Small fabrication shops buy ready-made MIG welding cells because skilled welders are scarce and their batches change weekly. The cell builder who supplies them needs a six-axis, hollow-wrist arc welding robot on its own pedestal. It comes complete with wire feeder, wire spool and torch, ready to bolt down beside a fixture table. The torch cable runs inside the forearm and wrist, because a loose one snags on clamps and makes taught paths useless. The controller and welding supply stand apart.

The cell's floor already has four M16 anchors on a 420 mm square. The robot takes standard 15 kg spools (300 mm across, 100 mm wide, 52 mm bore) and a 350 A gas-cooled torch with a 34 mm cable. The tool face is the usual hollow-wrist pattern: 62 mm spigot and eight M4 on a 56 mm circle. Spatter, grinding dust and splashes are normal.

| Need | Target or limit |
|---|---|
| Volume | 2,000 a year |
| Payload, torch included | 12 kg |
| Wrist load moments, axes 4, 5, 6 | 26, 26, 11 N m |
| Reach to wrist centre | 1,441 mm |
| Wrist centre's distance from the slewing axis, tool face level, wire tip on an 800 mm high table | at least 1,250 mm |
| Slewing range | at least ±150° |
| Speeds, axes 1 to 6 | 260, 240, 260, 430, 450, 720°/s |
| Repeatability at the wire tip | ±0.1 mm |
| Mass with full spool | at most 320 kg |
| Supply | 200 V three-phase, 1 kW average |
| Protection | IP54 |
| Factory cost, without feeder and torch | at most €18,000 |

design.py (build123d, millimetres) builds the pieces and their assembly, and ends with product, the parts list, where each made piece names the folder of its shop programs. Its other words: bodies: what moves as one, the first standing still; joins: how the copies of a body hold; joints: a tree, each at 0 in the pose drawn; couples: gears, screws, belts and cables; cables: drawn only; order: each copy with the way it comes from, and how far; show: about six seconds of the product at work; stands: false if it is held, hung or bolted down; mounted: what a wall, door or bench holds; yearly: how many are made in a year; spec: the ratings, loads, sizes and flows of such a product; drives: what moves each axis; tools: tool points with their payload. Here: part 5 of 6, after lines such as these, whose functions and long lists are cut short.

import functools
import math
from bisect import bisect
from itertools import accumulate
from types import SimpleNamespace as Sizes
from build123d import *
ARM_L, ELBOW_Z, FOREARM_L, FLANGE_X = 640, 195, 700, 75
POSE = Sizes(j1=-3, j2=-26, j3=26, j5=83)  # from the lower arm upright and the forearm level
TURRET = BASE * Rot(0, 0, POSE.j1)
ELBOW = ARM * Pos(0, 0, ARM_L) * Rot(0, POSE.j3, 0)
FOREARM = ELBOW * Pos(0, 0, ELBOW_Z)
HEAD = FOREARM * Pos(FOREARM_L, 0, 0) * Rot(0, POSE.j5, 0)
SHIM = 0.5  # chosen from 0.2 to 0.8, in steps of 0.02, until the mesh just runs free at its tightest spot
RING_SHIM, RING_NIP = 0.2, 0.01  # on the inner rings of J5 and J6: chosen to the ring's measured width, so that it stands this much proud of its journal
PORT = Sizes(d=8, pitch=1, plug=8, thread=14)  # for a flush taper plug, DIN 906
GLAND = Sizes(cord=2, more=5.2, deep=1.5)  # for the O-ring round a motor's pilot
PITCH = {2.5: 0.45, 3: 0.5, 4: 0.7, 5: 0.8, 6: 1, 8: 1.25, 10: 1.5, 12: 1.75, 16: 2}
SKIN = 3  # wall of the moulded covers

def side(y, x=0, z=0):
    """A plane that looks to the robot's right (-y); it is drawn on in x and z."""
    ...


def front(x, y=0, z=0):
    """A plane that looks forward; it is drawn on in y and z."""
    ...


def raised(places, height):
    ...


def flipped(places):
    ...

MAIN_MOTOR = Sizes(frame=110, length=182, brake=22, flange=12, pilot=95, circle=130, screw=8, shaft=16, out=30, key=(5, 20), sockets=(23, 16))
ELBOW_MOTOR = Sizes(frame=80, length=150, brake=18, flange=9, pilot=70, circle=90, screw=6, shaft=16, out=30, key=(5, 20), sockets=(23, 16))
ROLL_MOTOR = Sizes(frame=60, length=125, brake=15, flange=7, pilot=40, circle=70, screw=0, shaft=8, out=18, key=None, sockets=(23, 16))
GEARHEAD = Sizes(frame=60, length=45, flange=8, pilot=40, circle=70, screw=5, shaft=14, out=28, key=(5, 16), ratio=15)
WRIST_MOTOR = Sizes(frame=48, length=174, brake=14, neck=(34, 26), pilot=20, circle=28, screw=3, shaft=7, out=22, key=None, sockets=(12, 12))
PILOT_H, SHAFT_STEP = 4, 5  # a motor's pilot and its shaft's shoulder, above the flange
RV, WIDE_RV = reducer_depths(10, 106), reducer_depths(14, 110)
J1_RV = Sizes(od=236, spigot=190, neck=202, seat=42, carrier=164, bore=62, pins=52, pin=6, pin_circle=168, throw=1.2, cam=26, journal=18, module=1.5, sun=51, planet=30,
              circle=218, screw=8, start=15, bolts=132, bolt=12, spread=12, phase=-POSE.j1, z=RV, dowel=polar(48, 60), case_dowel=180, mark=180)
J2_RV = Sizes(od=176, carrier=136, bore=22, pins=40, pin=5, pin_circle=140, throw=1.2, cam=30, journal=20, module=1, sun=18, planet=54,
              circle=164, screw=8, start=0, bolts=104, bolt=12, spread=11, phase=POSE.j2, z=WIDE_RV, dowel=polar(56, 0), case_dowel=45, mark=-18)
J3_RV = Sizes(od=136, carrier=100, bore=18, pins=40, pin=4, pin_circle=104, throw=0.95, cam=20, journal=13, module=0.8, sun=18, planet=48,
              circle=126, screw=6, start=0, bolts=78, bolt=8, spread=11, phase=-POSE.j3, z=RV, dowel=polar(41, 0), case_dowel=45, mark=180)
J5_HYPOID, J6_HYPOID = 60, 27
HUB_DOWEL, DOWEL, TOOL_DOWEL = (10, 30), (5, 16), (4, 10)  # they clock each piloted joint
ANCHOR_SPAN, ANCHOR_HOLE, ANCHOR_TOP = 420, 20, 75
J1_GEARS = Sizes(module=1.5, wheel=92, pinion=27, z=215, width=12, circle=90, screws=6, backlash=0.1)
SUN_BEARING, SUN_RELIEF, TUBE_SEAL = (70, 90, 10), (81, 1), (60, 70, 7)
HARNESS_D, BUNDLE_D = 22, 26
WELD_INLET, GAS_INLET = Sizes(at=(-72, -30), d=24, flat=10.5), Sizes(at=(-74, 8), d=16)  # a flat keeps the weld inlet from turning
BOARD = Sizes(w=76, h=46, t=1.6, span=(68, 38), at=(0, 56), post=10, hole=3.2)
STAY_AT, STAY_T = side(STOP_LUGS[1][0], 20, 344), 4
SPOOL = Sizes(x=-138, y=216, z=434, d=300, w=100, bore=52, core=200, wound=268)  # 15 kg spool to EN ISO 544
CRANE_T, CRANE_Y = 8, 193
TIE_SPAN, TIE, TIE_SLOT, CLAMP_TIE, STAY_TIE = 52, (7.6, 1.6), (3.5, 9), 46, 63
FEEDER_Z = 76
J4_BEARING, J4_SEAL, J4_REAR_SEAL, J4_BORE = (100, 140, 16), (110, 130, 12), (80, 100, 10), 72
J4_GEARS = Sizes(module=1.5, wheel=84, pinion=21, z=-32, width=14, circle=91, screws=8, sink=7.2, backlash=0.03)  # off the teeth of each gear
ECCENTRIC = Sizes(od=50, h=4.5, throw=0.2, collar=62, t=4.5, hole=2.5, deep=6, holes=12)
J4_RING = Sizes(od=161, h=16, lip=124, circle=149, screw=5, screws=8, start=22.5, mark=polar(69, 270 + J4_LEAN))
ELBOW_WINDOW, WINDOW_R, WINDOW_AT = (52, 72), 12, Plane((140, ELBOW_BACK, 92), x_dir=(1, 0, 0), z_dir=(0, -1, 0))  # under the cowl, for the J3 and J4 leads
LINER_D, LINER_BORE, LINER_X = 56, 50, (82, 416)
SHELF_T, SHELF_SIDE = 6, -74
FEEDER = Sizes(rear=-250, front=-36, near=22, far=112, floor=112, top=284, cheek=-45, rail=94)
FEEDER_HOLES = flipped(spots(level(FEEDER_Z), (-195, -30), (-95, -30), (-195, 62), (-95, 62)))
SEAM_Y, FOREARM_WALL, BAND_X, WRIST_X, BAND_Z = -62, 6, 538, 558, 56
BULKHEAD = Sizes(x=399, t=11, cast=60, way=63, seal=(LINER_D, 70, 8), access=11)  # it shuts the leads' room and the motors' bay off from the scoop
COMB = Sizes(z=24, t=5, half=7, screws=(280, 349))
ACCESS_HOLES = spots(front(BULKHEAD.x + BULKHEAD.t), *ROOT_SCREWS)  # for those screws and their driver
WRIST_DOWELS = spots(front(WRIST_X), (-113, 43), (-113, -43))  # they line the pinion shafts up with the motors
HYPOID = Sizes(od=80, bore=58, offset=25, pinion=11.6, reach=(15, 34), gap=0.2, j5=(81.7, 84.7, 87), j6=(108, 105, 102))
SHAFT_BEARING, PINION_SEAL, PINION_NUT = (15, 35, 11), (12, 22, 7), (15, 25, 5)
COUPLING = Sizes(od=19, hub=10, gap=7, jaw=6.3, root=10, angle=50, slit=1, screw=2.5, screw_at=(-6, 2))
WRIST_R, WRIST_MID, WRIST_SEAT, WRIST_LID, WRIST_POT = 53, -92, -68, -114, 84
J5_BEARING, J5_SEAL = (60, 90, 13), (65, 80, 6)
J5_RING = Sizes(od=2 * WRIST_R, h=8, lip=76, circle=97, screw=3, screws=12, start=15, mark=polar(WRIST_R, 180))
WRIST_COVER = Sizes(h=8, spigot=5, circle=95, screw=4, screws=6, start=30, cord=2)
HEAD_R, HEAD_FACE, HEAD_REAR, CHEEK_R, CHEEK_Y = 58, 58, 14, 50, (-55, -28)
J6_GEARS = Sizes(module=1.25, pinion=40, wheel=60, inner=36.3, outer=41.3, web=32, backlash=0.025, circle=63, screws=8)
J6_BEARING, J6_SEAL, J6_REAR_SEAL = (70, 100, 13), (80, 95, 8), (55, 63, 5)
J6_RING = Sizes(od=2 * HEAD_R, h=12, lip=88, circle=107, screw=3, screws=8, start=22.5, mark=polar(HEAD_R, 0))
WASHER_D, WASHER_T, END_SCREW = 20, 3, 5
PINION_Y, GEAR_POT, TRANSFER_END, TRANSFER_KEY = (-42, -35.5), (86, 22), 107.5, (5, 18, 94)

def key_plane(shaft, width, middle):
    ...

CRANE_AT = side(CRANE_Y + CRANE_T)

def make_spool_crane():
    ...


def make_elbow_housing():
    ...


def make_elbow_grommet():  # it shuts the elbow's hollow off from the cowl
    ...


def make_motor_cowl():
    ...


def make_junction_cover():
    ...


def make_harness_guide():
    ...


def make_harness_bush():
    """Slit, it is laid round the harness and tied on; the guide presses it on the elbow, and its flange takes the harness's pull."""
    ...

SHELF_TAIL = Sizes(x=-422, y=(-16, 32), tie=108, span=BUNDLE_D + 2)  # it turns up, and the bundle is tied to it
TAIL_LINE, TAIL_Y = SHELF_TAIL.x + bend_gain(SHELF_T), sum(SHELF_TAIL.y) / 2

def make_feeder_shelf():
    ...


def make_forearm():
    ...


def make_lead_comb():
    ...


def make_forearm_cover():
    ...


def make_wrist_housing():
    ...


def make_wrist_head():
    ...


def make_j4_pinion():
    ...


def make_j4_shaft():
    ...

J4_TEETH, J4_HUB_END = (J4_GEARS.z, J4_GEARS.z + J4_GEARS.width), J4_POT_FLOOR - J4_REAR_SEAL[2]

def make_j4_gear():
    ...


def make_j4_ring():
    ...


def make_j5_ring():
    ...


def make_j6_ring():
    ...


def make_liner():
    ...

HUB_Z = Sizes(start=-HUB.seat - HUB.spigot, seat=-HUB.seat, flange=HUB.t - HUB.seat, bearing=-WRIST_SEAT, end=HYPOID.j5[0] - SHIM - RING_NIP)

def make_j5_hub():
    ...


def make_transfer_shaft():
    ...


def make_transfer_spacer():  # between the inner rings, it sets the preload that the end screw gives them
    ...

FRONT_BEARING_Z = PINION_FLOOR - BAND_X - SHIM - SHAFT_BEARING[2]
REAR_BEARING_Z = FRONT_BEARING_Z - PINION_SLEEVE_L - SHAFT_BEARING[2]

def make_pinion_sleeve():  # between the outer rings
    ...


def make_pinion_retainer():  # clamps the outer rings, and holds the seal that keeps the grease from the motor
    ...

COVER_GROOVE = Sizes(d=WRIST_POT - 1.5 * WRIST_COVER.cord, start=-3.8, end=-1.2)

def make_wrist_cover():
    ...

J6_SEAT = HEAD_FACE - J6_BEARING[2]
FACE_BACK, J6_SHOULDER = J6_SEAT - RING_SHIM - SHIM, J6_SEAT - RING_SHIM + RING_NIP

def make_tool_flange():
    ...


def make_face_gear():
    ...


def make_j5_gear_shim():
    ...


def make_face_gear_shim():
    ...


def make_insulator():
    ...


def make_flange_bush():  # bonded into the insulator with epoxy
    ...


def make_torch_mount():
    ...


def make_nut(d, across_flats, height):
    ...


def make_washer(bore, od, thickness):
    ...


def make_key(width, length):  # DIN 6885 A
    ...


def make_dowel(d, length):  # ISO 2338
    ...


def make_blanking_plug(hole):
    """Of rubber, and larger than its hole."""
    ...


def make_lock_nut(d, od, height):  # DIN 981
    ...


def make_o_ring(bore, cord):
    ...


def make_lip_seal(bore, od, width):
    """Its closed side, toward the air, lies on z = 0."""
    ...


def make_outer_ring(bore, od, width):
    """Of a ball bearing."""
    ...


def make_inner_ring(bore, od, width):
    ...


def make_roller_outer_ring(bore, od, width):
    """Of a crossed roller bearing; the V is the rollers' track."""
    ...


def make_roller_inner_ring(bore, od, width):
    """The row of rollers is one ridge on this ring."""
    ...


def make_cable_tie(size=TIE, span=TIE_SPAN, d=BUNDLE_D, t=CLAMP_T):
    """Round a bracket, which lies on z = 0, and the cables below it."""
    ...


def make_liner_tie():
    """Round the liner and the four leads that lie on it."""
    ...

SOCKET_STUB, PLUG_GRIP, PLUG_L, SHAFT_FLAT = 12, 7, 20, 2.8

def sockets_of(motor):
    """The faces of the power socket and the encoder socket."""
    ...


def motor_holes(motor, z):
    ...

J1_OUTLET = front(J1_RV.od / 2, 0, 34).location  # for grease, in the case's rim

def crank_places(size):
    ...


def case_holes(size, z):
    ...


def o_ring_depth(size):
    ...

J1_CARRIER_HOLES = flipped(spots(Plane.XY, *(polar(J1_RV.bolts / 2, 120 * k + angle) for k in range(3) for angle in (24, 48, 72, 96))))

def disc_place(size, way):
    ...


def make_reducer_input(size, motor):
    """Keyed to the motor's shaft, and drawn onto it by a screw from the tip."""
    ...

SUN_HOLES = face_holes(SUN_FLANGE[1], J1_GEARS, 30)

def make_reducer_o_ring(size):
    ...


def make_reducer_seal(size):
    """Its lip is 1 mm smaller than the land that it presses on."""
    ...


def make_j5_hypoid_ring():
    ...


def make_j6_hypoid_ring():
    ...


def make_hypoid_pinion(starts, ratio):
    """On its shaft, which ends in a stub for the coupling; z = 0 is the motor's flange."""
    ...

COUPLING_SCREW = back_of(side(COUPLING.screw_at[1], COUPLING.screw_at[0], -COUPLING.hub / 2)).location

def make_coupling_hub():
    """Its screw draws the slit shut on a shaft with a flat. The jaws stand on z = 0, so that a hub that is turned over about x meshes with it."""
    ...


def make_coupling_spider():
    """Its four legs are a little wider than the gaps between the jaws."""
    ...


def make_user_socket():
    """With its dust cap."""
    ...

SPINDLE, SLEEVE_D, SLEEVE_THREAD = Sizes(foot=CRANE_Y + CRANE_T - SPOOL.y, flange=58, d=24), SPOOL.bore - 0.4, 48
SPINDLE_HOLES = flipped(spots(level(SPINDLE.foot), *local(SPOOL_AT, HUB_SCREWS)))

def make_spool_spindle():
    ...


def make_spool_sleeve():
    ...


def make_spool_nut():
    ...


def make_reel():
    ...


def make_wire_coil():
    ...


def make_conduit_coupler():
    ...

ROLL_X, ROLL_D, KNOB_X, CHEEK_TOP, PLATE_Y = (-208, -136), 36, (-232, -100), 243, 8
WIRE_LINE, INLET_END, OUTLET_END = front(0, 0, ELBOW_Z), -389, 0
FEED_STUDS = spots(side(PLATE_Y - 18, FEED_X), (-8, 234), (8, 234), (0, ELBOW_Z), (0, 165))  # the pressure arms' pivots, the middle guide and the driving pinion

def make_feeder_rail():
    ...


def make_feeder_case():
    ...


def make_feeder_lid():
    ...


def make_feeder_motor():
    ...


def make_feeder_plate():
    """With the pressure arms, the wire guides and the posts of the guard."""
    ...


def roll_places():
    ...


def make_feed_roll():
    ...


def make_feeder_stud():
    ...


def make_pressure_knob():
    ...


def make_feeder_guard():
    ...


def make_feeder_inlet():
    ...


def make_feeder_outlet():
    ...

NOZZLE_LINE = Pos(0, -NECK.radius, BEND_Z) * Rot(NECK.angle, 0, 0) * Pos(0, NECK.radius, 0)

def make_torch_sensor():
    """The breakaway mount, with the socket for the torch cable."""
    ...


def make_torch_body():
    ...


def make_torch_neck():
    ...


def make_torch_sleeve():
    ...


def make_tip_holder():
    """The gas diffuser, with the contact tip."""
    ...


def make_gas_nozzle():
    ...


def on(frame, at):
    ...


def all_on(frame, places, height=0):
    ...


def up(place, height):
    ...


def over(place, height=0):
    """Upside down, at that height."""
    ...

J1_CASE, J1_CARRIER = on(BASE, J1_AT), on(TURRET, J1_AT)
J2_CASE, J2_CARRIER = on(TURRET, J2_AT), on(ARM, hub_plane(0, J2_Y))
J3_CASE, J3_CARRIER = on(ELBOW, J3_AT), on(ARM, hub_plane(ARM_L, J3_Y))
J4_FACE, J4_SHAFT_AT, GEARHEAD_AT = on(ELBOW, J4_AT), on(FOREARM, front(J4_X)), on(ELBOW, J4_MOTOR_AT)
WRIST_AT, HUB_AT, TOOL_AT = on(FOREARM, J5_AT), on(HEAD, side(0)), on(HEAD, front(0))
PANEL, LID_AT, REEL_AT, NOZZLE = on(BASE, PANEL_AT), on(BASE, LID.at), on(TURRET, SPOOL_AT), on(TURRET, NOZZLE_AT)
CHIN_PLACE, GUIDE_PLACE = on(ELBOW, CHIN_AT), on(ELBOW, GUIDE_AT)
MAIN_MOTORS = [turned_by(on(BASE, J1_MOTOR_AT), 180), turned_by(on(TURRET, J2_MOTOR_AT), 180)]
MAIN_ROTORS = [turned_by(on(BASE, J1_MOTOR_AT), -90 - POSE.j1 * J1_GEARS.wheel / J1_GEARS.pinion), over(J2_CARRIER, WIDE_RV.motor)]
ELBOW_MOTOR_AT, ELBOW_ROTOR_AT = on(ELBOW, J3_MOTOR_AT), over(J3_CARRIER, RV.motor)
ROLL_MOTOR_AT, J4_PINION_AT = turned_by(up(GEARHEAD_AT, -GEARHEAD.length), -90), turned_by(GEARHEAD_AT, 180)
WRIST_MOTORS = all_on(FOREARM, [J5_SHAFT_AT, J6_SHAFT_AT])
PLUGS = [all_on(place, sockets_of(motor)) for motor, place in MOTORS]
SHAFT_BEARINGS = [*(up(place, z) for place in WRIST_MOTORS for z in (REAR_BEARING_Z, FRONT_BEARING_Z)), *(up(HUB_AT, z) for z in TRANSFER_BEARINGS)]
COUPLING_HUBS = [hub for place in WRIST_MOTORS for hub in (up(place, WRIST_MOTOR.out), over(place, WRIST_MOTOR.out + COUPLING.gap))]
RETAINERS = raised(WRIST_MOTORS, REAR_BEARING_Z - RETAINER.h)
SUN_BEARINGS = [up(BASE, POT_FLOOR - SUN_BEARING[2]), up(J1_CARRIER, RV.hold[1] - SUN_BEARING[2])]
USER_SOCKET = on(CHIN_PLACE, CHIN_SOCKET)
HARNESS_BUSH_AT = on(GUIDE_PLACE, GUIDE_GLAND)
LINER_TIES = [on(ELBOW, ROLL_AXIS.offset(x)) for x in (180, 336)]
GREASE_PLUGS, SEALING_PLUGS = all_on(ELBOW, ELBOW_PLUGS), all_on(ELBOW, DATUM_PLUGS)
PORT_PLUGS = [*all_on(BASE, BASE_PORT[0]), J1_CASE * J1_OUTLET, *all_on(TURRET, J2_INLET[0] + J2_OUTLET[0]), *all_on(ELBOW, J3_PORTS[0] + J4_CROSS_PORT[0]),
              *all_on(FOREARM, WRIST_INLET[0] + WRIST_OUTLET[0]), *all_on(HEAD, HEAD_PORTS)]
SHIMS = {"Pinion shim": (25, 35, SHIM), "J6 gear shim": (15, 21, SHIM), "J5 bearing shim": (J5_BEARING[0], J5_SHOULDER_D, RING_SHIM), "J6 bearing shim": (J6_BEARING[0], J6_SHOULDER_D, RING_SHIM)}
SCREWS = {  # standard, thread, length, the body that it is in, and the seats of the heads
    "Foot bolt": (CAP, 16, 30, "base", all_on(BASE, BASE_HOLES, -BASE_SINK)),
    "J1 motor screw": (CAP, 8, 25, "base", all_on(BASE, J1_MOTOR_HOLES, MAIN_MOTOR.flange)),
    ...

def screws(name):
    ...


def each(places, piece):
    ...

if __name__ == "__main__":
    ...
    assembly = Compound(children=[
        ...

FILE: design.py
        up(J3_CASE, RV.case[0]) * make_reducer_seal(J3_RV),  # J3 reducer seal-1
        up(J3_CASE, o_ring_depth(J3_RV)) * make_reducer_o_ring(J3_RV),  # J3 reducer O-ring-1
        J3_CARRIER * make_reducer_input(J3_RV, ELBOW_MOTOR),  # J3 reducer input-1

        ELBOW * make_elbow_housing(),  # Elbow housing-1
        ELBOW * make_motor_cowl(),  # Motor cowl-1
        CHIN_PLACE * make_junction_cover(),  # Junction cover-1
        USER_SOCKET * make_user_socket(),  # User socket-1
        over(USER_SOCKET, -SKIN) * make_nut(20, 23, 4),  # User socket nut-1
        GUIDE_PLACE * make_harness_guide(),  # Harness guide-1
        HARNESS_BUSH_AT * make_harness_bush(),  # Harness bush-1
        on(ELBOW, WINDOW_AT) * make_elbow_grommet(),  # Elbow grommet-1
        on(FOREARM, front(LINER_X[0])) * make_liner(),  # Liner-1
        *each(LINER_TIES, make_liner_tie()),  # Liner tie
        up(J4_PINION_AT, SHAFT_STEP) * make_j4_pinion(),  # J4 pinion-1
        J4_SHAFT_AT * make_j4_gear(),  # J4 gear-1
        J4_SHAFT_AT * make_j4_shaft(),  # J4 shaft-1
        up(J4_FACE, -J4_BEARING[2]) * make_roller_outer_ring(*J4_BEARING),  # J4 bearing outer ring-1
        up(J4_FACE, -J4_BEARING[2]) * make_roller_inner_ring(*J4_BEARING),  # J4 bearing inner ring-1
        J4_FACE * make_j4_ring(),  # J4 ring-1
        over(J4_FACE, J4_RING.h) * make_lip_seal(*J4_SEAL),  # J4 seal-1
        up(J4_FACE, J4_HUB_END) * make_lip_seal(*J4_REAR_SEAL),  # J4 rear seal-1

        FOREARM * make_forearm(),  # Forearm-1
        FOREARM * make_forearm_cover(),  # Forearm cover-1
        on(FOREARM, front(BULKHEAD.x)) * make_lip_seal(*BULKHEAD.seal),  # Liner seal-1
        *each(all_on(FOREARM, ACCESS_HOLES), make_blanking_plug(BULKHEAD.access)),  # Blanking plug
        on(FOREARM, side(SEAM_Y, 0, COMB.z)) * make_lead_comb(),  # Lead comb-1
        FOREARM * make_wrist_housing(),  # Wrist housing-1
        *each(all_on(FOREARM, WRIST_DOWELS, -DOWEL[1] / 2), make_dowel(*DOWEL)),  # Wrist dowel
        up(WRIST_AT, -WRIST_LID) * make_wrist_cover(),  # Wrist cover-1
        up(WRIST_AT, -WRIST_LID + (COVER_GROOVE.start + COVER_GROOVE.end) / 2) * make_o_ring(COVER_GROOVE.d, WRIST_COVER.cord),  # Wrist cover O-ring-1
        *each(SHAFT_BEARINGS, make_outer_ring(*SHAFT_BEARING)),  # Shaft bearing outer ring
        *each(SHAFT_BEARINGS, make_inner_ring(*SHAFT_BEARING)),  # Shaft bearing inner ring
        WRIST_MOTORS[0] * make_hypoid_pinion(1, J5_HYPOID),  # J5 hypoid pinion-1
        WRIST_MOTORS[1] * make_hypoid_pinion(2, J6_HYPOID),  # J6 hypoid pinion-1
        *each(COUPLING_HUBS, make_coupling_hub()),  # Coupling hub
        *each(COUPLING_HUBS[::2], make_coupling_spider()),  # Coupling spider
        HUB_AT * make_j5_hypoid_ring(),  # J5 hypoid ring-1
        HUB_AT * make_j6_hypoid_ring(),  # J6 hypoid ring-1
        *each(raised(WRIST_MOTORS, REAR_BEARING_Z + SHAFT_BEARING[2]), make_pinion_sleeve()),  # Pinion sleeve
        *each(flipped(raised(WRIST_MOTORS, REAR_BEARING_Z)), make_lock_nut(*PINION_NUT)),  # Pinion nut
        *each(RETAINERS, make_pinion_retainer()),  # Pinion retainer
        *each(RETAINERS, make_lip_seal(*PINION_SEAL)),  # Pinion seal
        *each(raised(WRIST_MOTORS, FRONT_BEARING_Z + SHAFT_BEARING[2]), make_washer(*SHIMS["Pinion shim"])),  # Pinion shim
        up(HUB_AT, HUB_Z.bearing + J5_BEARING[2]) * make_washer(*SHIMS["J5 bearing shim"]),  # J5 bearing shim-1
        up(HUB_AT, HYPOID.j5[0] - SHIM) * make_j5_gear_shim(),  # J5 gear shim-1
        up(HUB_AT, HUB_Z.bearing + SHAFT_BEARING[2]) * make_washer(*SHIMS["J6 gear shim"]),  # J6 gear shim-1
        up(WRIST_AT, -WRIST_SEAT) * make_roller_outer_ring(*J5_BEARING),  # J5 bearing outer ring-1
        up(WRIST_AT, -WRIST_SEAT) * make_roller_inner_ring(*J5_BEARING),  # J5 bearing inner ring-1
        over(WRIST_AT, -WRIST_SEAT) * make_j5_ring(),  # J5 ring-1
        up(WRIST_AT, -WRIST_SEAT - J5_RING.h) * make_lip_seal(*J5_SEAL),  # J5 seal-1
        HUB_AT * make_j5_hub(),  # J5 hub-1
        HUB_AT * make_transfer_shaft(),  # Transfer shaft-1
        HUB_AT * make_transfer_spacer(),  # Transfer spacer-1
        on(HUB_AT, key_plane(SHAFT_BEARING[0], TRANSFER_KEY[0], TRANSFER_KEY[2])) * make_key(*TRANSFER_KEY[:2]),  # Transfer key-1

        HEAD * make_wrist_head(),  # Wrist head-1
        up(TOOL_AT, GEAR_POT[1] - J6_REAR_SEAL[2]) * make_lip_seal(*J6_REAR_SEAL),  # J6 rear seal-1
        up(TOOL_AT, J6_SEAT) * make_roller_outer_ring(*J6_BEARING),  # J6 bearing outer ring-1
        up(TOOL_AT, J6_SEAT) * make_roller_inner_ring(*J6_BEARING),  # J6 bearing inner ring-1
        up(TOOL_AT, HEAD_FACE) * make_j6_ring(),  # J6 ring-1
        over(TOOL_AT, HEAD_FACE + J6_RING.h) * make_lip_seal(*J6_SEAL),  # J6 seal-1
        TOOL_AT * make_face_gear(),  # Face gear-1
        up(TOOL_AT, FACE_BACK) * make_face_gear_shim(),  # Face gear shim-1
        up(TOOL_AT, J6_SEAT - RING_SHIM) * make_washer(*SHIMS["J6 bearing shim"]),  # J6 bearing shim-1
        TOOL_AT * make_tool_flange(),  # Tool flange-1

        TOOL_AT * make_insulator(),  # Insulator-1
        TOOL_AT * make_flange_bush(),  # Flange bush-1
        TOOL_AT * make_torch_mount(),  # Torch mount-1
        TOOL_AT * make_torch_sensor(),  # Torch sensor-1
        TOOL_AT * make_torch_body(),  # Torch body-1
        TOOL_AT * make_torch_neck(),  # Torch neck-1
        TOOL_AT * NOZZLE_LINE * make_torch_sleeve(),  # Torch sleeve-1
        TOOL_AT * NOZZLE_LINE * make_tip_holder(),  # Tip holder-1

        TOOL_AT * NOZZLE_LINE * make_gas_nozzle(),  # Gas nozzle-1
        up(ELBOW, FEEDER_Z) * make_feeder_shelf(),  # Feeder shelf-1
        on(ELBOW, front(SHELF_TAIL.x, TAIL_Y, SHELF_TAIL.tie)) * make_cable_tie(TIE, SHELF_TAIL.span, BUNDLE_D, SHELF_T),  # Bundle tie-1
        ELBOW * make_feeder_rail(),  # Feeder rail-1
        ELBOW * make_feeder_case(),  # Feeder case-1
        ELBOW * make_feeder_lid(),  # Feeder lid-1
        ELBOW * make_feeder_motor(),  # Feeder motor-1
        ELBOW * make_feeder_plate(),  # Feeder plate-1
        ELBOW * make_feeder_guard(),  # Feeder guard-1
        *each(all_on(ELBOW, roll_places()), make_feed_roll()),  # Feed roll
        *each(all_on(ELBOW, FEED_STUDS), make_feeder_stud()),  # Feeder stud
        *each([ELBOW * Pos(x, -4, ELBOW_Z + 7) for x in KNOB_X], make_pressure_knob()),  # Pressure knob
        on(ELBOW, WIRE_LINE) * make_feeder_inlet(),  # Feeder inlet-1
        on(ELBOW, WIRE_LINE) * make_feeder_outlet(),  # Feeder outlet-1
        on(TURRET, CRANE_AT) * make_spool_crane(),  # Spool crane-1
        REEL_AT * make_spool_spindle(),  # Spool spindle-1
        REEL_AT * make_spool_sleeve(),  # Spool sleeve-1
        up(REEL_AT, SPOOL.w) * make_spool_nut(),  # Spool nut-1
        REEL_AT * make_reel(),  # Reel-1
        REEL_AT * make_wire_coil(),  # Wire coil-1
        NOZZLE * make_conduit_coupler(),  # Conduit coupler-1
        over(NOZZLE, -CRANE_T) * make_nut(12, 18, 6),  # Conduit coupler nut-1

        *screws("Foot bolt"),  # Foot bolt
        *screws("J1 motor screw"),  # J1 motor screw
        *screws("J1 case screw"),  # J1 case screw
        *screws("J1 pinion screw"),  # J1 pinion screw
        *screws("Centre gear screw"),  # Centre gear screw
        *screws("Base stay screw"),  # Base stay screw
        *screws("Side cover screw"),  # Side cover screw
        *screws("Battery lid screw"),  # Battery lid screw
        *screws("Battery holder screw"),  # Battery holder screw
        *screws("Connector box screw"),  # Connector box screw
        *screws("Panel screw"),  # Panel screw
        *screws("Socket screw"),  # Socket screw
        *screws("Board screw"),  # Board screw
        *screws("Earth screw"),  # Earth screw
        *screws("Turret screw"),  # Turret screw
        *screws("J2 case screw"),  # J2 case screw
        *screws("J2 motor screw"),  # J2 motor screw
        *screws("Hood screw"),  # Hood screw
        *screws("Stay screw"),  # Stay screw
        *screws("Lead clip screw"),  # Lead clip screw
        *screws("Crane screw"),  # Crane screw
        *screws("Spindle screw"),  # Spindle screw
        *screws("J2 input screw"),  # J2 input screw
        *screws("J3 input screw"),  # J3 input screw
        *screws("J2 carrier screw"),  # J2 carrier screw
        *screws("J3 carrier screw"),  # J3 carrier screw
        *screws("Clamp screw"),  # Clamp screw
        *screws("J2 stop screw"),  # J2 stop screw
        *screws("J3 stop screw"),  # J3 stop screw
        *screws("J3 case screw"),  # J3 case screw
        *screws("J3 motor screw"),  # J3 motor screw
        *screws("J4 ring screw"),  # J4 ring screw
        *screws("J4 motor screw"),  # J4 motor screw
        *screws("J4 pinion screw"),  # J4 pinion screw
        *screws("Keeper screw"),  # Keeper screw
        *screws("Cowl screw"),  # Cowl screw
        *screws("Junction cover screw"),  # Junction cover screw
        *screws("Guide screw"),  # Guide screw
        *screws("Shelf screw"),  # Shelf screw
        *screws("Feeder screw"),  # Feeder screw
        *screws("J4 gear screw"),  # J4 gear screw
        *screws("Forearm screw"),  # Forearm screw
        *screws("Wrist motor screw"),  # Wrist motor screw
        *screws("Wrist screw"),  # Wrist screw
        *screws("Comb screw"),  # Comb screw
        *screws("Forearm cover screw"),  # Forearm cover screw
        *screws("J5 ring screw"),  # J5 ring screw
        *screws("Wrist cover screw"),  # Wrist cover screw
        *screws("J5 coupling screw"),  # J5 coupling screw
        *screws("J6 coupling screw"),  # J6 coupling screw
        *screws("J5 hub screw"),  # J5 hub screw
        *screws("J5 gear screw"),  # J5 gear screw
        *screws("J6 ring screw"),  # J6 ring screw
        *screws("J6 gear screw"),  # J6 gear screw
        *screws("Face gear screw"),  # Face gear screw
        *screws("Insulator screw"),  # Insulator screw
        *screws("Mount screw"),  # Mount screw
        *screws("Torch screw"),  # Torch screw
    ])


# ---------------------------------------------------------------- The product's lists
def xyz(place, x=0, y=0, z=0):
    return [round(v, 3) for v in (place * Pos(x, y, z)).position]


def way(place, x=0, y=0, z=1):
    return [round(v, 6) for v in (place * Pos(x, y, z)).position - place.position]


def one(*names):
    return [f"{name}-1" for name in names]


def copies(name, *numbers):
    return [f"{name}-{k}" for k in numbers]


def several(name, count):
    return copies(name, *range(1, count + 1))


def made(name, material, finish):
    return {name: {"folder": name.lower().replace(" ", "_"), "material": material, "finish": finish}}


def bought(name, what, material, finish, grams, threads=(), **more):
    return {name: {"bought": what, "material": material, "finish": finish, "grams": grams, **({"threads": list(threads)} if threads else {}), **more}}


def thread(place, d, depth, male=False, pitch=None):
    return {"male": male, "d": d, "pitch": pitch or PITCH[d], "from": xyz(place), "to": xyz(place, z=-depth)}


def tapped(places, d, depth):
    return [thread(place, d, depth) for place in places]


YELLOW, BLACK, BLACK_ABS, STEEL, GROUND, ZINC = "#f6d02a paint", "#26282b paint", "#26282b plastic", "bright steel", "ground steel", "zinc steel"
ALLOY, GEAR_STEEL, SHAFT_STEEL, PLATE, CASTING = "aluminium 6061-T6", "case-hardening steel 16MnCr5", "alloy steel 42CrMo4", "mild steel S235", "aluminium A356"
BRACKET, SHIM_STEEL, EPDM = "structural steel S355", "stainless spring steel 301", "rubber EPDM"
# J4's flanks bear 450 MPa at the wrist's rated load, 715 at the drive's and 1010 at its peak; case-hardened 16MnCr5 takes 1300 for good. J6's bear 595 and 800; tempered 42CrMo4 takes 770 for good and 1230 at a peak.
TEMPERED_STEEL, HARD_STEEL = SHAFT_STEEL, "wear steel 450 HB"
MOTOR_PARTS = ("housing", "stator", "rotor", "brake", "encoder", "cap")
ROLL_UNIT = "AC servomotor 400 W, 200 V, 1.27 N m, 6500 rpm, IP67, with 24 V brake, absolute encoder and 15:1 planetary gearbox of at most 1 arcmin backlash"


def motor_pieces(name, motor, what, grams):
    sockets = [thread(at.location, d, PLUG_GRIP, True, 1) for at, d in zip(sockets_of(motor), motor.sockets)]
    threads = {"housing": tapped(motor_holes(motor, 0), motor.screw, 8), "cap": sockets} if motor is WRIST_MOTOR else {"housing": sockets[:1], "cap": sockets[1:]}
    threads["rotor"] = tapped([Pos(0, 0, motor.out)], END_SCREW, 12) if motor.key else []
    looks = {"housing": ("aluminium", BLACK), "stator": ("electrical steel", "copper"), "rotor": ("steel C45", STEEL), "brake": ("steel C45", "blackened steel"), "encoder": ("FR4", "green plastic"),
             "cap": ("PBT-GF30", "#c0281e plastic"), "bearing": ("bearing steel", GROUND)}
    return {key: entry for (part, look), mass in zip(looks.items(), grams) for key, entry in bought(f"{name} {part}", what, *look, mass, threads.get(part)).items()}


def motor_copies(name, k):
    return [*(f"{name} {part}-{k}" for part in MOTOR_PARTS), *copies(f"{name} bearing", 2 * k - 1, 2 * k)]


def motor_case(name, k):
    return [copy for copy in motor_copies(name, k) if "rotor" not in copy]


def reducer_ratio(size):
    return 1 + size.pins * size.planet / size.sun


def reducer_pieces(axis, size, rating, grams):
    what = f"cycloidal reducer {size.od} mm, {reducer_ratio(size):.1f}:1, {rating} N m, with main bearings"
    threads = {"case": tapped(case_holes(size, size.z.case[1]), size.screw, 18)}
    if size is J1_RV:
        threads = {"carrier": tapped(J1_CARRIER_HOLES, size.bolt, 17), "input": tapped(SUN_HOLES, 5, 10), "case": [thread(J1_OUTLET, PORT.d, PORT.thread, pitch=PORT.pitch)]}
    looks = {"case": ("alloy steel", "blackened steel"), "carrier": ("ductile iron", "blackened steel"), "front disc": ("bearing steel", GROUND), "rear disc": ("bearing steel", GROUND), "crank": ("alloy steel", STEEL),
             "bearing": ("bearing steel", GROUND), "seal": ("rubber NBR", "black rubber"), "O-ring": ("rubber NBR", "black rubber"), "input": ("alloy steel", STEEL), "input bearing": ("bearing steel", GROUND)}
    return {key: entry for (part, look), mass in zip(looks.items(), grams) for key, entry in bought(f"{axis} reducer {part}", what, *look, mass, threads.get(part)).items()}


def reducer_case(axis):
    return [*one(*(f"{axis} reducer {part}" for part in ("case", "seal", "O-ring"))), *several(f"{axis} reducer bearing", 2)]


def reducer_copies(axis):
    return [*reducer_case(axis), *one(*(f"{axis} reducer {part}" for part in ("carrier", "front disc", "rear disc"))), *several(f"{axis} reducer crank", 3)]


def seal(name, size, grams):
    return bought(name, "rotary shaft seal {} x {} x {}, type A, nbr".format(*size), "rubber", "black rubber", grams)


def roller_bearing(axis, size, kilonewtons, outer, inner):
    what = "crossed roller bearing {} x {} x {}, split outer ring, {} kN".format(*size, kilonewtons)
    return {**bought(f"{axis} bearing outer ring", what, "bearing steel", GROUND, outer), **bought(f"{axis} bearing inner ring", what, "bearing steel", GROUND, inner)}


def rings(name, k=1):
    return [f"{name} outer ring-{k}", f"{name} inner ring-{k}"]


def hypoid_set(axis, ratio, grams):
    what = f"hypoid reducer gear set {ratio}:1, {HYPOID.od} mm ring, lapped pair"
    for_nut = thread(Pos(0, 0, REAR_BEARING_Z + 1), PINION_NUT[0], PINION_NUT[2] + 3, True, 1)
    return {**bought(f"{axis} hypoid ring", what, "alloy steel", GROUND, grams), **bought(f"{axis} hypoid pinion", what, "alloy steel", GROUND, 135, [for_nut])}


def plug(name, what, d, grams):
    return bought(name, f"keyed circular plug M{d}, {what}, IP67", "brass", "nickel", grams, [thread(Pos(0, 0, 0), d, PLUG_GRIP, pitch=1)])


def threaded_pair(name, what, d, pitch, length, nut, material, finish, grams):
    return {**bought(name, what, material, finish, grams[0], [thread(Pos(0, 0, 0), d, length, True, pitch)]),
            **bought(f"{name} nut", f"panel nut M{d} x {pitch}", "brass", "nickel", grams[1], [thread(Pos(0, 0, nut), d, nut, False, pitch)])}


FEEDER_UNIT, TORCH_UNIT = "four-roll MIG feeder unit, 42 V 100 W, with tachometer", "MIG robot torch 350 A, gas cooled, with breakaway mount"
HUB_UNIT, SPOOL_UNIT = "spool hub 52 mm with friction brake", "welding wire 1.0 mm, 15 kg, on a D300 spool"
ANGULAR = "angular contact ball bearing 7202 B, {} x {} x {}, for mounting in pairs".format(*SHAFT_BEARING)
PIECES = {
    **made("Foot plate", PLATE, "#5d5f62 paint"), **made("Column", PLATE, "#5d5f62 paint"), **made("Rib", PLATE, "#5d5f62 paint"), **made("Top plate", PLATE, "#5d5f62 paint"),
    **made("Base", "cast iron", BLACK), **made("Side cover", "ABS", BLACK_ABS), **made("Battery lid", "ABS", BLACK_ABS), **made("Connector box", CASTING, BLACK),
    **made("Connector panel", ALLOY, BLACK), **made("Battery board", "FR4", "green plastic"),
    **made("Base stay", BRACKET, BLACK), **made("Tube sleeve", "acetal (POM)", "white plastic"),
    **made("Box grommet", EPDM, "black rubber"), **made("Tube grommet", EPDM, "black rubber"), **made("Elbow grommet", EPDM, "black rubber"), **made("Harness bush", EPDM, "black rubber"),
    **made("J1 pinion", GEAR_STEEL, GROUND), **made("Centre gear", GEAR_STEEL, GROUND), **made("End washer", "free-cutting steel 11SMnPb30", STEEL), **made("Cable tube", SHAFT_STEEL, STEEL),
    **made("Turret", "cast iron", YELLOW), **made("Turret hood", "ABS", "#f6d02a plastic"), **made("Harness stay", BRACKET, BLACK), **made("Spool crane", BRACKET, BLACK),
    **made("Lower arm", CASTING, YELLOW), **made("J2 stop", "free-cutting steel 11SMnPb30", "blackened steel"), **made("J3 stop", "free-cutting steel 11SMnPb30", YELLOW),
    **made("Harness clamp", BRACKET, BLACK),
    **made("Elbow housing", CASTING, YELLOW), **made("Motor cowl", "ABS", BLACK_ABS), **made("Junction cover", "ABS", BLACK_ABS), **made("Harness guide", "ABS", BLACK_ABS),
    **made("Feeder shelf", BRACKET, BLACK), **made("Liner", "acetal (POM)", "white plastic"),
    **made("J4 pinion", GEAR_STEEL, GROUND), **made("J4 gear", GEAR_STEEL, GROUND), **made("J4 shaft", SHAFT_STEEL, STEEL), **made("J4 ring", ALLOY, BLACK),
    **made("Forearm", CASTING, YELLOW), **made("Forearm cover", "ABS", "#f6d02a plastic"), **made("Wrist housing", CASTING, BLACK), **made("Wrist cover", ALLOY, BLACK),
    **made("J5 ring", ALLOY, BLACK), **made("J5 hub", SHAFT_STEEL, STEEL), **made("Transfer shaft", TEMPERED_STEEL, STEEL), **made("Transfer spacer", "free-cutting steel 11SMnPb30", STEEL),
    **made("J4 eccentric", "free-cutting steel 11SMnPb30", STEEL), **made("Pinion sleeve", "free-cutting steel 11SMnPb30", STEEL), **made("Pinion retainer", "free-cutting steel 11SMnPb30", STEEL),
    **made("Lead comb", "acetal (POM)", "white plastic"), **made("J5 gear shim", SHIM_STEEL, STEEL), **made("Face gear shim", SHIM_STEEL, STEEL),
    **made("Wrist head", CASTING, BLACK), **made("J6 ring", ALLOY, BLACK), **made("Face gear", HARD_STEEL, STEEL), **made("Tool flange", SHAFT_STEEL, STEEL),
    **made("Insulator", "phenolic laminate", BLACK_ABS), **made("Flange bush", "phenolic laminate", BLACK_ABS), **made("Torch mount", ALLOY, "anodised aluminium"),

    **motor_pieces("Main motor", MAIN_MOTOR, "AC servomotor 2 kW, 200 V, 6.4 N m, 5000 rpm, IP67, with 24 V brake and absolute encoder", (1900, 2500, 1450, 750, 15, 50, 70)),
    **motor_pieces("Elbow motor", ELBOW_MOTOR, "AC servomotor 1 kW, 200 V, 3.2 N m, 5000 rpm, IP67, with 24 V brake and absolute encoder", (720, 1100, 780, 260, 10, 30, 70)),
    **motor_pieces("Roll motor", ROLL_MOTOR, ROLL_UNIT, (340, 500, 330, 150, 6, 20, 18)),
    **motor_pieces("Wrist motor", WRIST_MOTOR, "AC servomotor 350 W, 200 V, 1.1 N m, 7000 rpm, IP67, with 24 V brake and absolute encoder", (230, 480, 340, 105, 6, 22, 14)),
    **bought("Gearhead case", ROLL_UNIT, "alloy steel", "blackened steel", 500), **bought("Gearhead bearing", ROLL_UNIT, "bearing steel", GROUND, 80),
    **bought("Gearhead output", ROLL_UNIT, "alloy steel", STEEL, 145, tapped([Pos(0, 0, GEARHEAD.out)], END_SCREW, 12)), **bought("Gearhead planet", ROLL_UNIT, "alloy steel", GROUND, 23),
    **plug("Motor plug", "4 poles 630 V 30 A and 4 poles 7 A", MAIN_MOTOR.sockets[0], 75), **plug("Encoder plug", "8 poles, 60 V 5 A", MAIN_MOTOR.sockets[1], 30),
    **plug("Wrist motor plug", "M-coded, 5 poles and earth, 630 V 8 A", WRIST_MOTOR.sockets[0], 20), **plug("Wrist encoder plug", "A-coded, 8 poles, 30 V 2 A", WRIST_MOTOR.sockets[1], 20),
    **reducer_pieces("J1", J1_RV, 490, (5150, 4200, 1020, 1020, 245, 220, 20, 2, 800, 130)),
    **reducer_pieces("J2", J2_RV, 660, (3500, 3300, 1030, 1030, 380, 180, 16, 2, 145)),
    **reducer_pieces("J3", J3_RV, 245, (1950, 1800, 410, 410, 155, 135, 12, 1, 140)),
    **hypoid_set("J5", J5_HYPOID, 140), **hypoid_set("J6", J6_HYPOID, 240),
    **roller_bearing("J4", J4_BEARING, 48.6, 480, 350), **roller_bearing("J5", J5_BEARING, 24.3, 175, 125), **roller_bearing("J6", J6_BEARING, 27.7, 200, 150),
    **bought("Sun bearing outer ring", "ball bearing 6814, 70 x 90 x 10", "bearing steel", GROUND, 90), **bought("Sun bearing inner ring", "ball bearing 6814, 70 x 90 x 10", "bearing steel", GROUND, 50),
    **bought("Shaft bearing outer ring", ANGULAR, "bearing steel", GROUND, 32), **bought("Shaft bearing inner ring", ANGULAR, "bearing steel", GROUND, 13),
    **bought("Coupling hub", "clamping hub of a backlash-free jaw coupling, 19 mm, D bore 7 mm", "aluminium", "anodised aluminium", 7.5,
             [thread(up(COUPLING_SCREW, -COUPLING.screw_at[1] - COUPLING.slit / 2), COUPLING.screw, 6.5)]),
    **bought("Coupling spider", "spider of a backlash-free jaw coupling, 19 mm, 98 Shore A, 2.3 N m, peak 4.6 N m", "TPU", "#c0281e plastic", 1.4),
    **bought("Pinion nut", "lock nut DIN981 KM2, M15 x 1", "steel C45", "blackened steel", 10, [thread(Pos(0, 0, PINION_NUT[2]), PINION_NUT[0], PINION_NUT[2], pitch=1)]),
    **{name: bought(name, f"shim ring {bore} x {od} x {t}, steel", "steel", STEEL, round(0.00617 * t * (od ** 2 - bore ** 2), 1))[name] for name, (bore, od, t) in SHIMS.items()},
    **seal("Pinion seal", PINION_SEAL, 4), **seal("Liner seal", BULKHEAD.seal, 19),
    **seal("Tube seal", TUBE_SEAL, 14), **seal("J4 seal", J4_SEAL, 95), **seal("J4 rear seal", J4_REAR_SEAL, 62), **seal("J5 seal", J5_SEAL, 20), **seal("J6 seal", J6_SEAL, 35), **seal("J6 rear seal", J6_REAR_SEAL, 7),
    **{f"{name} O-ring": {"bought": f"ORING {bore}x{GLAND.cord}"} for name, bore in (("Main motor", MAIN_MOTOR.pilot), ("Elbow motor", ELBOW_MOTOR.pilot), ("Gearhead", GEARHEAD.pilot),
                                                                                    ("Eccentric", ECCENTRIC.od))},
    "Case dowel": {"bought": "ISO2338 {}x{}".format(*DOWEL)}, "Tool dowel": {"bought": "ISO2338 {}x{}".format(*TOOL_DOWEL)},
    **bought("Hub dowel", "hardened dowel pin {} m6 x {}, steel, ISO 8734".format(*HUB_DOWEL), "bearing steel", GROUND, 18),
    "Wrist dowel": {"bought": "ISO2338 {}x{}".format(*DOWEL)}, "Wrist cover O-ring": {"bought": f"ORING {COVER_GROOVE.d:g}x{WRIST_COVER.cord}"},
    **bought("Motor key", "parallel key DIN6885 A 5 x 5 x 20, steel C45", "steel C45", STEEL, 3.7), **bought("Gearhead key", "parallel key DIN6885 A 5 x 5 x 16, steel C45", "steel C45", STEEL, 2.9),
    **bought("Transfer key", "parallel key DIN6885 A 5 x 5 x 18, steel C45", "steel C45", STEEL, 3.3),
    **bought("Grease plug", "screw plug DIN908 M10x1, steel, hexagon socket 5", PLATE, ZINC, 7.3, [thread(Pos(0, 0, 0), 10, 8, True, 1)]),
    **bought("Port plug", "taper screw plug DIN906 M8x1, steel, hexagon socket 4", PLATE, "blackened steel", 2.5, [{**thread(Pos(0, 0, 0), PORT.d, PORT.plug, True, PORT.pitch), "taper": "1:16"}]),
    **bought("Sealing plug", "ball expander sealing plug 5 x 5.5", "steel", ZINC, 0.7), **bought("Liner tie", "cable tie 4.8 x 250", "PA6", "white plastic", 1.5),
    **bought("Eye bolt", "eye bolt DIN580 M10, 230 kg, steel C15E, zinc-plated", "forged steel C15E", ZINC, 93, [thread(Pos(0, 0, 0), 10, 17, True)]),
    **bought("Core plug", "cup core plug DIN443 40 mm, steel, zinc-plated", "steel", ZINC, 24), **bought("Cable tie", "cable tie 7.6 x 300", "PA6", "white plastic", 3),
    **bought("Bundle tie", "cable tie 7.6 x 200", "PA6", "white plastic", 2), **bought("Lead tie", "cable tie 4.8 x 120", "PA6", "white plastic", 0.8),
    **bought("Lead clip", "rubber-lined P-clip DIN3016 15 x 12, steel, zinc-plated", "steel", ZINC, 9),
    **bought("Harness tie", "cable tie 4.8 x 120", "PA6", "white plastic", 0.8), **bought("Blanking plug", "push-in blanking plug 11 mm, silicone", "silicone", "black rubber", 0.9),
    **bought("Anchor", "wedge anchor M16 x 175", "steel", ZINC, 118, [thread(Pos(0, 0, ANCHOR_TOP), 16, ANCHOR_TOP - 10, True)]),
    "Anchor washer": {"bought": "ISO7089 M16"}, "Anchor nut": {"bought": "ISO4032 M16"}, "Earth washer": {"bought": "ISO7089 M5"}, "Cell": {"bought": "CELL AA"},
    **bought("Battery holder", "battery holder 4 x AA with leads", "PP", BLACK_ABS, 19),
    **bought("Standoff", "male-female hexagon standoff M3 x 10 + 6, 5.5 across flats, brass", "brass", "brass", 2.2, [thread(Pos(0, 0, 0), 3, 6, True), thread(Pos(0, 0, BOARD.post), 3, 6)]),
    **bought("Panel socket", "heavy-duty modular panel connector size 10 B, coded, three modules of 3 poles 40 A and 4 poles 10 A, 400 V, with earth", "aluminium", "grey paint", 210),
    **bought("Signal socket", "heavy-duty panel connector size 10 B, coded, 42 poles 10 A, 250 V, with earth", "aluminium", "grey paint", 190),
    **threaded_pair("Weld inlet", "welding panel plug 50-70, 400 A, insulated", WELD_INLET.d, 1.5, 13, 6, "brass", BLACK_ABS, (110, 16)),
    **threaded_pair("Gas inlet", "bulkhead gas coupling 6 mm, M16 x 1.5", GAS_INLET.d, 1.5, 13, 5, "brass", "brass", (50, 7)),
    **threaded_pair("User socket", "circular panel socket M20, 12 poles, 24 V, with dust cap", 20, 1.5, 10, 4, "PA6", BLACK_ABS, (16, 4.5)),
    **threaded_pair("Conduit coupler", "quick coupler for wire conduit, M12, insulated", 12, 1.5, 16, 6, "brass", "nickel", (160, 8)),
    **bought("Spool spindle", HUB_UNIT, "steel", ZINC, 610, tapped(SPINDLE_HOLES, 6, 9)),
    **bought("Spool sleeve", HUB_UNIT, "PA6", BLACK_ABS, 240, [thread(Pos(0, 0, SPOOL.w + 16), SLEEVE_THREAD, 17, True, 3)]),
    **bought("Spool nut", "spool hub nut M48 x 3", "PA6", BLACK_ABS, 37, [thread(Pos(0, 0, 16), SLEEVE_THREAD, 16, pitch=3)]),
    **bought("Reel", SPOOL_UNIT, "PS", BLACK_ABS, 700), **bought("Wire coil", SPOOL_UNIT, "steel", "copper", 15000),
    **bought("Feeder rail", FEEDER_UNIT, "aluminium", BLACK, 780, tapped(raised(FEEDER_HOLES, -SHELF_T), 6, FEEDER.rail - FEEDER_Z - SHELF_T)),
    **bought("Feeder case", FEEDER_UNIT, "aluminium", "#3a424c paint", 1550), **bought("Feeder lid", FEEDER_UNIT, "aluminium", "#129a78 paint", 150), **bought("Feeder motor", FEEDER_UNIT, "steel", ZINC, 1900),
    **bought("Feeder plate", FEEDER_UNIT, "aluminium", "#4a525c paint", 690), **bought("Feeder guard", FEEDER_UNIT, "PC", "clear", 58), **bought("Feed roll", FEEDER_UNIT, "steel", STEEL, 130),
    **bought("Pressure knob", FEEDER_UNIT, "PA6", BLACK_ABS, 30), **bought("Feeder inlet", FEEDER_UNIT, "brass", "nickel", 220), **bought("Feeder outlet", FEEDER_UNIT, "brass", "brass", 75),
    **bought("Feeder stud", FEEDER_UNIT, "steel", ZINC, 6.5),
    **bought("Torch sensor", TORCH_UNIT, "aluminium", "#23272e paint", 750), **bought("Torch body", TORCH_UNIT, "aluminium", "anodised aluminium", 250), **bought("Torch neck", TORCH_UNIT, "copper", "chrome", 250),
    **bought("Torch sleeve", TORCH_UNIT, "phenolic laminate", BLACK_ABS, 14), **bought("Tip holder", TORCH_UNIT, "brass", "brass", 88), **bought("Gas nozzle", TORCH_UNIT, "copper", "nickel", 67),
    **{name: {"bought": f"{standard} M{d}x{length}", "finish": "blackened steel"} for name, (standard, d, length, *_) in SCREWS.items()},
}

FEEDER_COPIES = [*one("Feeder rail", "Feeder case", "Feeder lid", "Feeder motor", "Feeder plate", "Feeder guard", "Feeder inlet", "Feeder outlet"), *several("Feed roll", 4), *several("Pressure knob", 2),
                 *several("Feeder stud", len(FEED_STUDS))]
TORCH_COPIES = one("Torch sensor", "Torch body", "Torch neck", "Torch sleeve", "Tip holder", "Gas nozzle")
BLANKING_PLUGS = several("Blanking plug", len(ACCESS_HOLES))
BODIES = {
    "base": one("Base"),
    "turret": [*one("Turret", "Turret hood", "Eye bolt", "Harness stay", "Cable tie", "Cable tube", "Tube sleeve", "Tube grommet", "Lead clip", "J1 reducer carrier", "J1 reducer input bearing", "Spool crane",
                    "Spool spindle", "Conduit coupler", "Conduit coupler nut"), "Main motor O-ring-2", *reducer_case("J2"), *motor_case("Main motor", 2), "Motor plug-2", "Encoder plug-2",
               *copies("Port plug", 3, 4), "Hub dowel-3", "Case dowel-2"],
    "lower arm": [*one("Lower arm", "Core plug", "J2 stop", "J3 stop", "J2 reducer carrier", "J3 reducer carrier"), *several("Harness clamp", 2), *copies("Cable tie", 2, 3), *copies("Hub dowel", 4, 5)],
    "elbow": [*one("Elbow housing", "Motor cowl", "Junction cover", "User socket", "User socket nut", "Harness guide", "Liner", "J4 bearing outer ring", "J4 ring", "J4 seal", "J4 rear seal", "Gearhead case",
                   "Gearhead bearing", "Gearhead O-ring", "Eccentric O-ring", "Elbow motor O-ring", "Feeder shelf", "J4 eccentric", "Harness bush", "Elbow grommet", "Bundle tie"), "End washer-4",
              *several("Harness tie", 2), *several("Liner tie", 2), "Case dowel-3", *several("Sealing plug", len(SEALING_PLUGS)), *copies("Port plug", 5, 6, 7), *copies("Encoder plug", 3, 4),
              *several("Grease plug", 2), *reducer_case("J3"), *motor_case("Elbow motor", 1), *motor_case("Roll motor", 1), *copies("Motor plug", 3, 4), *FEEDER_COPIES],
    "forearm": [*one("Forearm", "Forearm cover", "J4 shaft", "J4 gear", "J4 bearing inner ring", "Wrist housing", "Wrist cover", "Wrist cover O-ring", "J5 bearing outer ring", "J5 ring", "J5 seal"),
                *motor_case("Wrist motor", 1), *motor_case("Wrist motor", 2), *several("Shaft bearing outer ring", 4), *one("Liner seal", "Lead comb"), "Case dowel-4", *copies("Port plug", 8, 9), *BLANKING_PLUGS,
                *(copy for name in ("Wrist motor plug", "Wrist encoder plug", "Wrist dowel", "Pinion sleeve", "Pinion retainer", "Pinion seal", "Pinion shim") for copy in several(name, 2))],
    "head": [*one("Wrist head", "J5 hub", "J5 bearing inner ring", "J5 hypoid ring", "J6 rear seal", "J6 bearing outer ring", "J6 ring", "J6 seal", "J5 gear shim", "J5 bearing shim"),
             *copies("Shaft bearing outer ring", 5, 6), *copies("Port plug", 10, 11)],
    "flange": [*one("Tool flange", "Face gear", "J6 bearing inner ring", "Insulator", "Flange bush", "Torch mount", "Face gear shim", "J6 bearing shim"), *several("Tool dowel", 3), *TORCH_COPIES],
    "J1 rotor": one("Main motor rotor", "Motor key", "J1 pinion", "End washer"),
    "J1 sun": one("J1 reducer input", "Centre gear", "Sun bearing inner ring"),
    "J2 rotor": ["Main motor rotor-2", "Motor key-2", "J2 reducer input-1"],
    "J3 rotor": ["Elbow motor rotor-1", "Motor key-3", "J3 reducer input-1"],
    "J4 rotor": one("Roll motor rotor"),
    "J4 pinion": [*one("Gearhead output", "Gearhead key", "J4 pinion"), "End washer-2", *several("Gearhead planet", 3)],
    "J5 rotor": [*one("Wrist motor rotor", "J5 hypoid pinion", "Pinion nut", "Coupling spider"), *copies("Coupling hub", 1, 2), *copies("Shaft bearing inner ring", 1, 2)],
    "J6 rotor": ["Wrist motor rotor-2", "J6 hypoid pinion-1", "Pinion nut-2", "Coupling spider-2", *copies("Coupling hub", 3, 4), *copies("Shaft bearing inner ring", 3, 4)],
    "J6 transfer": [*one("Transfer shaft", "Transfer spacer", "Transfer key", "J6 hypoid ring", "J6 gear shim"), "End washer-3", *copies("Shaft bearing inner ring", 5, 6)],
    "spool": one("Spool sleeve", "Spool nut", "Reel", "Wire coil"),
    **{f"{axis} crank {k}": copies(f"{axis} reducer crank", k) for axis in ("J1", "J2", "J3") for k in (1, 2, 3)},
    **{f"{axis} {disc} disc": one(f"{axis} reducer {disc} disc") for axis in ("J1", "J2", "J3") for disc in ("front", "rear")},
}
for screw_name, (*_, screw_body, screw_places) in SCREWS.items():
    BODIES[screw_body] += several(screw_name, len(screw_places))

JOINS = [
    *([plate, piece, "weld"] for plate in one("Foot plate", "Top plate") for piece in ["Column-1", *several("Rib", 4)]), *(["Column-1", rib, "weld"] for rib in several("Rib", 4)),
    *([*one(a, b), "press"] for a, b in (("Tube seal", "Base"), ("Sun bearing outer ring", "Base"), ("Sun bearing inner ring", "J1 reducer input"), ("Core plug", "Lower arm"), ("Liner", "Elbow housing"),
                                         ("J4 rear seal", "Elbow housing"), ("J4 seal", "J4 ring"), ("J5 seal", "J5 ring"), ("J6 seal", "J6 ring"), ("J6 rear seal", "Wrist head"),
                                         ("Liner seal", "Forearm"), ("Cable tube", "J1 reducer carrier"), ("Box grommet", "Connector box"), ("Tube grommet", "Turret"), ("Elbow grommet", "Elbow housing"))),
    *([f"Pinion seal-{k}", f"Pinion retainer-{k}", "press"] for k in (1, 2)), *([f"Hub dowel-{k}", seat, "press"] for k, seat in enumerate(one("Top plate", "Top plate", "J1 reducer carrier", "Lower arm", "Lower arm"), 1)),
    *([stopper, "Elbow housing-1", "press"] for stopper in several("Sealing plug", len(SEALING_PLUGS))), *([tie, "Liner-1", "tie"] for tie in several("Liner tie", 2)),
    *([f"Shaft bearing inner ring-{k}", shaft, "press"] for k, shaft in enumerate(one(*["J5 hypoid pinion"] * 2, *["J6 hypoid pinion"] * 2, *["Transfer shaft"] * 2), 1)),
    *([outer, "J5 hub-1", "press"] for outer in copies("Shaft bearing outer ring", 5, 6)), *([stopper, "Forearm-1", "press"] for stopper in BLANKING_PLUGS),
    *([tie, bracket, "linked"] for tie, bracket in zip(several("Cable tie", 3), ["Harness stay-1", *several("Harness clamp", 2)])),
    *([hub, shaft, "clamp"] for hub, shaft in zip(several("Coupling hub", 4), ["Wrist motor rotor-1", "J5 hypoid pinion-1", "Wrist motor rotor-2", "J6 hypoid pinion-1"])),
    *([tie, "Base stay-1", "linked"] for tie in [*copies("Cable tie", 4, 5), "Lead tie-1"]), *([tie, "Harness bush-1", "tie"] for tie in several("Harness tie", 2)),
    [*one("Bundle tie", "Feeder shelf"), "linked"], [*one("Flange bush", "Insulator"), "glue"],
]


def hinge(name, parent, child, place, turns=1, span=None, drawn=0, **more):
    return {"name": name, "type": "hinge", "on": parent, "moves": child, "at": xyz(place), "axis": way(place, z=turns), **({"range": [end - drawn for end in span]} if span else {}), **more}


def couple(follower, driver, ratio, between, unit=False):
    return {"follows": follower, "drive": driver, "ratio": ratio, "between": between, **({"unit": True} if unit else {})}


REDUCERS = [("J1", J1_RV, "turret", J1_CARRIER, -1, "J1 sun"), ("J2", J2_RV, "lower arm", J2_CARRIER, 1, "J2 rotor"), ("J3", J3_RV, "lower arm", J3_CARRIER, 1, "J3 rotor")]
JOINTS = [
    hinge("J1", "base", "turret", J1_CASE, -1, (-170, 170), POSE.j1),
    hinge("J2", "turret", "lower arm", J2_CASE, 1, (-90, 145), POSE.j2),
    hinge("J3", "lower arm", "elbow", J3_CASE, 1, (-215, 85), POSE.j3),
    hinge("J4", "elbow", "forearm", J4_FACE, 1, (-190, 190)),
    hinge("J5", "forearm", "head", up(WRIST_AT, HUB_Z.bearing), -1, (-140, 140), POSE.j5),
    hinge("J6", "head", "flange", up(TOOL_AT, HEAD_FACE), 1, (-270, 270)),
    hinge("J1 sun", "base", "J1 sun", SUN_BEARINGS[0]),
    hinge("J1 rotor", "base", "J1 rotor", MAIN_ROTORS[0]),
    hinge("J2 rotor", "turret", "J2 rotor", MAIN_ROTORS[1], -1),
    hinge("J3 rotor", "elbow", "J3 rotor", ELBOW_ROTOR_AT, -1),
    hinge("J4 pinion", "elbow", "J4 pinion", J4_PINION_AT),
    hinge("J4 rotor", "elbow", "J4 rotor", ROLL_MOTOR_AT),
    hinge("J5 rotor", "forearm", "J5 rotor", WRIST_MOTORS[0]),
    hinge("J6 transfer", "head", "J6 transfer", up(HUB_AT, HUB_Z.start)),
    hinge("J6 rotor", "forearm", "J6 rotor", WRIST_MOTORS[1]),
    hinge("spool", "turret", "spool", REEL_AT, holds_by=one("Spool sleeve", "Spool spindle")),
    *(hinge(f"{axis} crank {k}", link, f"{axis} crank {k}", up(carrier * place, RV.flange), turns) for axis, size, link, carrier, turns, _ in REDUCERS for k, place in enumerate(crank_places(size), 1)),
    *(hinge(f"{axis} {disc} disc", f"{axis} crank 1", f"{axis} {disc} disc", carrier * crank_places(size)[0] * disc_place(size, phase), turns)
      for axis, size, _, carrier, turns, _ in REDUCERS for disc, phase in (("front", 1), ("rear", -1))),
]

COUPLES = [
    *(couple(f"{axis} crank {k}", shaft, -size.pins / reducer_ratio(size), [f"{axis} reducer crank-{k}", f"{axis} reducer input-1"], True) for axis, size, *_, shaft in REDUCERS for k in (1, 2, 3)),
    *(couple(f"{axis} {disc} disc", f"{axis} crank 1", -1, one(f"{axis} reducer {disc} disc", f"{axis} reducer crank"), True) for axis, *_ in REDUCERS for disc in ("front", "rear")),
    couple("J1 sun", "J1", reducer_ratio(J1_RV), one("J1 reducer input", "J1 reducer carrier"), True),
    couple("J1 rotor", "J1 sun", -J1_GEARS.wheel / J1_GEARS.pinion, one("J1 pinion", "Centre gear")),
    couple("J2 rotor", "J2", reducer_ratio(J2_RV), one("J2 reducer input", "J2 reducer carrier"), True),
    couple("J3 rotor", "J3", -reducer_ratio(J3_RV), one("J3 reducer input", "J3 reducer carrier"), True),
    couple("J4 pinion", "J4", -J4_GEARS.wheel / J4_GEARS.pinion, one("J4 pinion", "J4 gear")),
    couple("J4 rotor", "J4 pinion", GEARHEAD.ratio, one("Roll motor rotor", "Gearhead planet"), True),
    couple("J5 rotor", "J5", J5_HYPOID, one("J5 hypoid pinion", "J5 hypoid ring"), True),  # each hypoid set is a bought pair, meshed by its two shims
    couple("J6 transfer", "J6", -J6_GEARS.wheel / J6_GEARS.pinion, one("Transfer shaft", "Face gear")),
    couple("J6 rotor", "J6 transfer", J6_HYPOID, one("J6 hypoid pinion", "J6 hypoid ring"), True),  # this rotor also turns 27 times with J5
]


def drive(axis, motor, k, rated, peak, speed, **more):
    return {"joint": axis, "by": [f"{motor} stator-{k}", f"{motor} rotor-{k}"], "rated": rated, "peak": peak, "speed": speed, "brake": True, **more}


DRIVES = [  # the amplifier limits each peak to what the gearing bears; the wrist's rated load is 26, 26 and 11 N m
    drive("J1", "Main motor", 1, 490, 1225, 260),  # 6.4 N m through 108:1, at 4660 rpm; the reducer sets the rating
    drive("J2", "Main motor", 2, 660, 1500, 240),  # 6.4 N m through 121:1, at 4840 rpm
    drive("J3", "Elbow motor", 1, 245, 610, 260),  # 3.2 N m through 108:1, at 4670 rpm; the reducer sets the rating
    drive("J4", "Roll motor", 1, 65, 130, 430),  # 1.27 N m through 60:1, at 4300 rpm
    drive("J5", "Wrist motor", 1, 39, 70, 450),  # 1.1 N m through 60:1 at 60 %, at 4500 rpm; the rated load asks 34, with J6's reaction
    drive("J6", "Wrist motor", 2, 19, 34, 720, **{"with": "J5"}),  # 1.1 N m through 40.5:1, at 4860 rpm, and 6890 while J5 runs too; the face gear sets the rating
]


# ---------------------------------------------------------------- Order of assembly
def put(names, place=None, travel=0, z=1):
    """They come in along the place's z, from that side."""
    return {"put": names, **({"from": way(place, z=z), "travel": travel} if place else {})}


def group(name, *steps):
    return {"group": name, "steps": list(steps)}


def screwed(name, reach=0):
    """One step for each direction in which these screws are driven."""
    _, _, length, _, places = SCREWS[name]
    steps = {}
    for k, place in enumerate(places, 1):
        steps.setdefault(tuple(round(v, 3) for v in way(place)), put([], place, length + reach + 20))["put"].append(f"{name}-{k}")
    return list(steps.values())


def plugged(axis):
    names, k = (("Motor plug", "Encoder plug"), axis) if axis < 5 else (("Wrist motor plug", "Wrist encoder plug"), axis - 4)
    return [put([f"{name}-{k}"], place, 30) for name, place in zip(names, PLUGS[axis - 1])]


def stopped(name, places, *numbers):
    return [put([f"{name}-{k}"], places[k - 1], 20) for k in numbers or range(1, len(places) + 1)]


def ports(*numbers):
    return stopped("Port plug", PORT_PLUGS, *numbers)


def keyed(name, rotor):
    return put([name], rotor * Rot(0, 90, 0), 60)


def coupled(axis, k, end):
    """A hub is slid onto the motor's shaft (0) or the pinion's (1), and clamped."""
    hub = COUPLING_HUBS[2 * k - 2 + end]
    return [put([f"Coupling hub-{2 * k - 1 + end}"], hub, 20), put([f"{axis} coupling screw-{1 + end}"], hub * COUPLING_SCREW, 20)]


def shaft_groups(axis, k):
    motor = WRIST_MOTORS[k - 1]
    return [group(f"{axis} retainer", put([f"Pinion retainer-{k}"]), put([f"Pinion seal-{k}"], motor, 20, -1)),
            group(f"{axis} pinion shaft", put(one(f"{axis} hypoid pinion")), put(rings("Shaft bearing", 2 * k), motor, 110, -1), put([f"Pinion sleeve-{k}"], motor, 100, -1),
                  put(rings("Shaft bearing", 2 * k - 1), motor, 60, -1), put([f"Pinion nut-{k}"], motor, 50, -1), put([f"@{axis} retainer"], motor, 50, -1), *coupled(axis, k, 1)),
            group(f"{axis} motor", put(motor_copies("Wrist motor", k)), *coupled(axis, k, 0), put([f"Coupling spider-{k}"], motor, 20))]


UP, ARM_SIDE = Pos(0, 0, 0), J2_CARRIER
ORDER = [
    put(one("Foot plate")), put(one("Column"), UP, 50), *(put([f"Rib-{k + 1}"], Rot(0, 0, 90 * k) * Rot(0, 90, 0), 120) for k in range(4)), put(one("Top plate"), UP, 50),
    put(several("Anchor", 4), UP, 90), put(several("Anchor washer", 4), UP, 70), put(several("Anchor nut", 4), UP, 70), put(several("Hub dowel", 2), UP, 30),
    group("J1 reducer", put([*reducer_copies("J1"), *one("J1 reducer input", "J1 reducer input bearing")]), put(one("Centre gear"), J1_CARRIER, 40), *screwed("Centre gear screw"),
          put(["Case dowel-1"], J1_CASE, 30), put(["Hub dowel-3"], UP, 30)),
    group("J1 motor", put(motor_copies("Main motor", 1)), put(["Main motor O-ring-1"], MAIN_MOTORS[0], 40), keyed("Motor key-1", MAIN_ROTORS[0]), put(one("J1 pinion"), UP, 40), put(one("End washer"), UP, 20), *screwed("J1 pinion screw"),
          *plugged(1)),
    group("base", put(one("Base")), put(one("Tube seal"), UP, 220, -1), put(rings("Sun bearing"), UP, 80), put(["@J1 reducer"], UP, 90), *screwed("J1 case screw"),
          put(["@J1 motor"], UP, 250, -1), *screwed("J1 motor screw", 180), put(one("Base stay"), UP, 200, -1), *screwed("Base stay screw", 180), *ports(1, 2)),
    put(["@base"], UP, 50), *screwed("Foot bolt"), put(one("Cable tube"), UP, 140), put(one("Tube sleeve"), UP, 140),
    group("turret", put(one("Turret")), put(one("Spool crane"), UP, 320, -1), *screwed("Crane screw"), put(one("Harness stay"), on(TURRET, STAY_AT), 40), *screwed("Stay screw"),
          put(one("Eye bolt"), UP, 40), *ports(3, 4), put(["Case dowel-2"], ARM_SIDE, 70, -1)),
    put(["@turret"], UP, 60), *screwed("Turret screw"),
    group("lower arm", put(one("Lower arm")), put(copies("Hub dowel", 4, 5), ARM_SIDE, 30), put(reducer_copies("J2"), ARM_SIDE, 40), *screwed("J2 carrier screw"),
          put(reducer_copies("J3"), ARM_SIDE, 40), *screwed("J3 carrier screw"),
          put([*one("J2 stop", "J3 stop", "Core plug"), *several("Harness clamp", 2)], ARM_SIDE, 40), *screwed("J2 stop screw"), *screwed("J3 stop screw"), *screwed("Clamp screw")),
    put(["@lower arm"], ARM_SIDE, 200, -1), *screwed("J2 case screw"),
    group("J2 motor", put(motor_copies("Main motor", 2)), put(["Main motor O-ring-2"], MAIN_MOTORS[1], 40), keyed("Motor key-2", MAIN_ROTORS[1]), put(one("J2 reducer input"), MAIN_ROTORS[1], 40), *screwed("J2 input screw")),
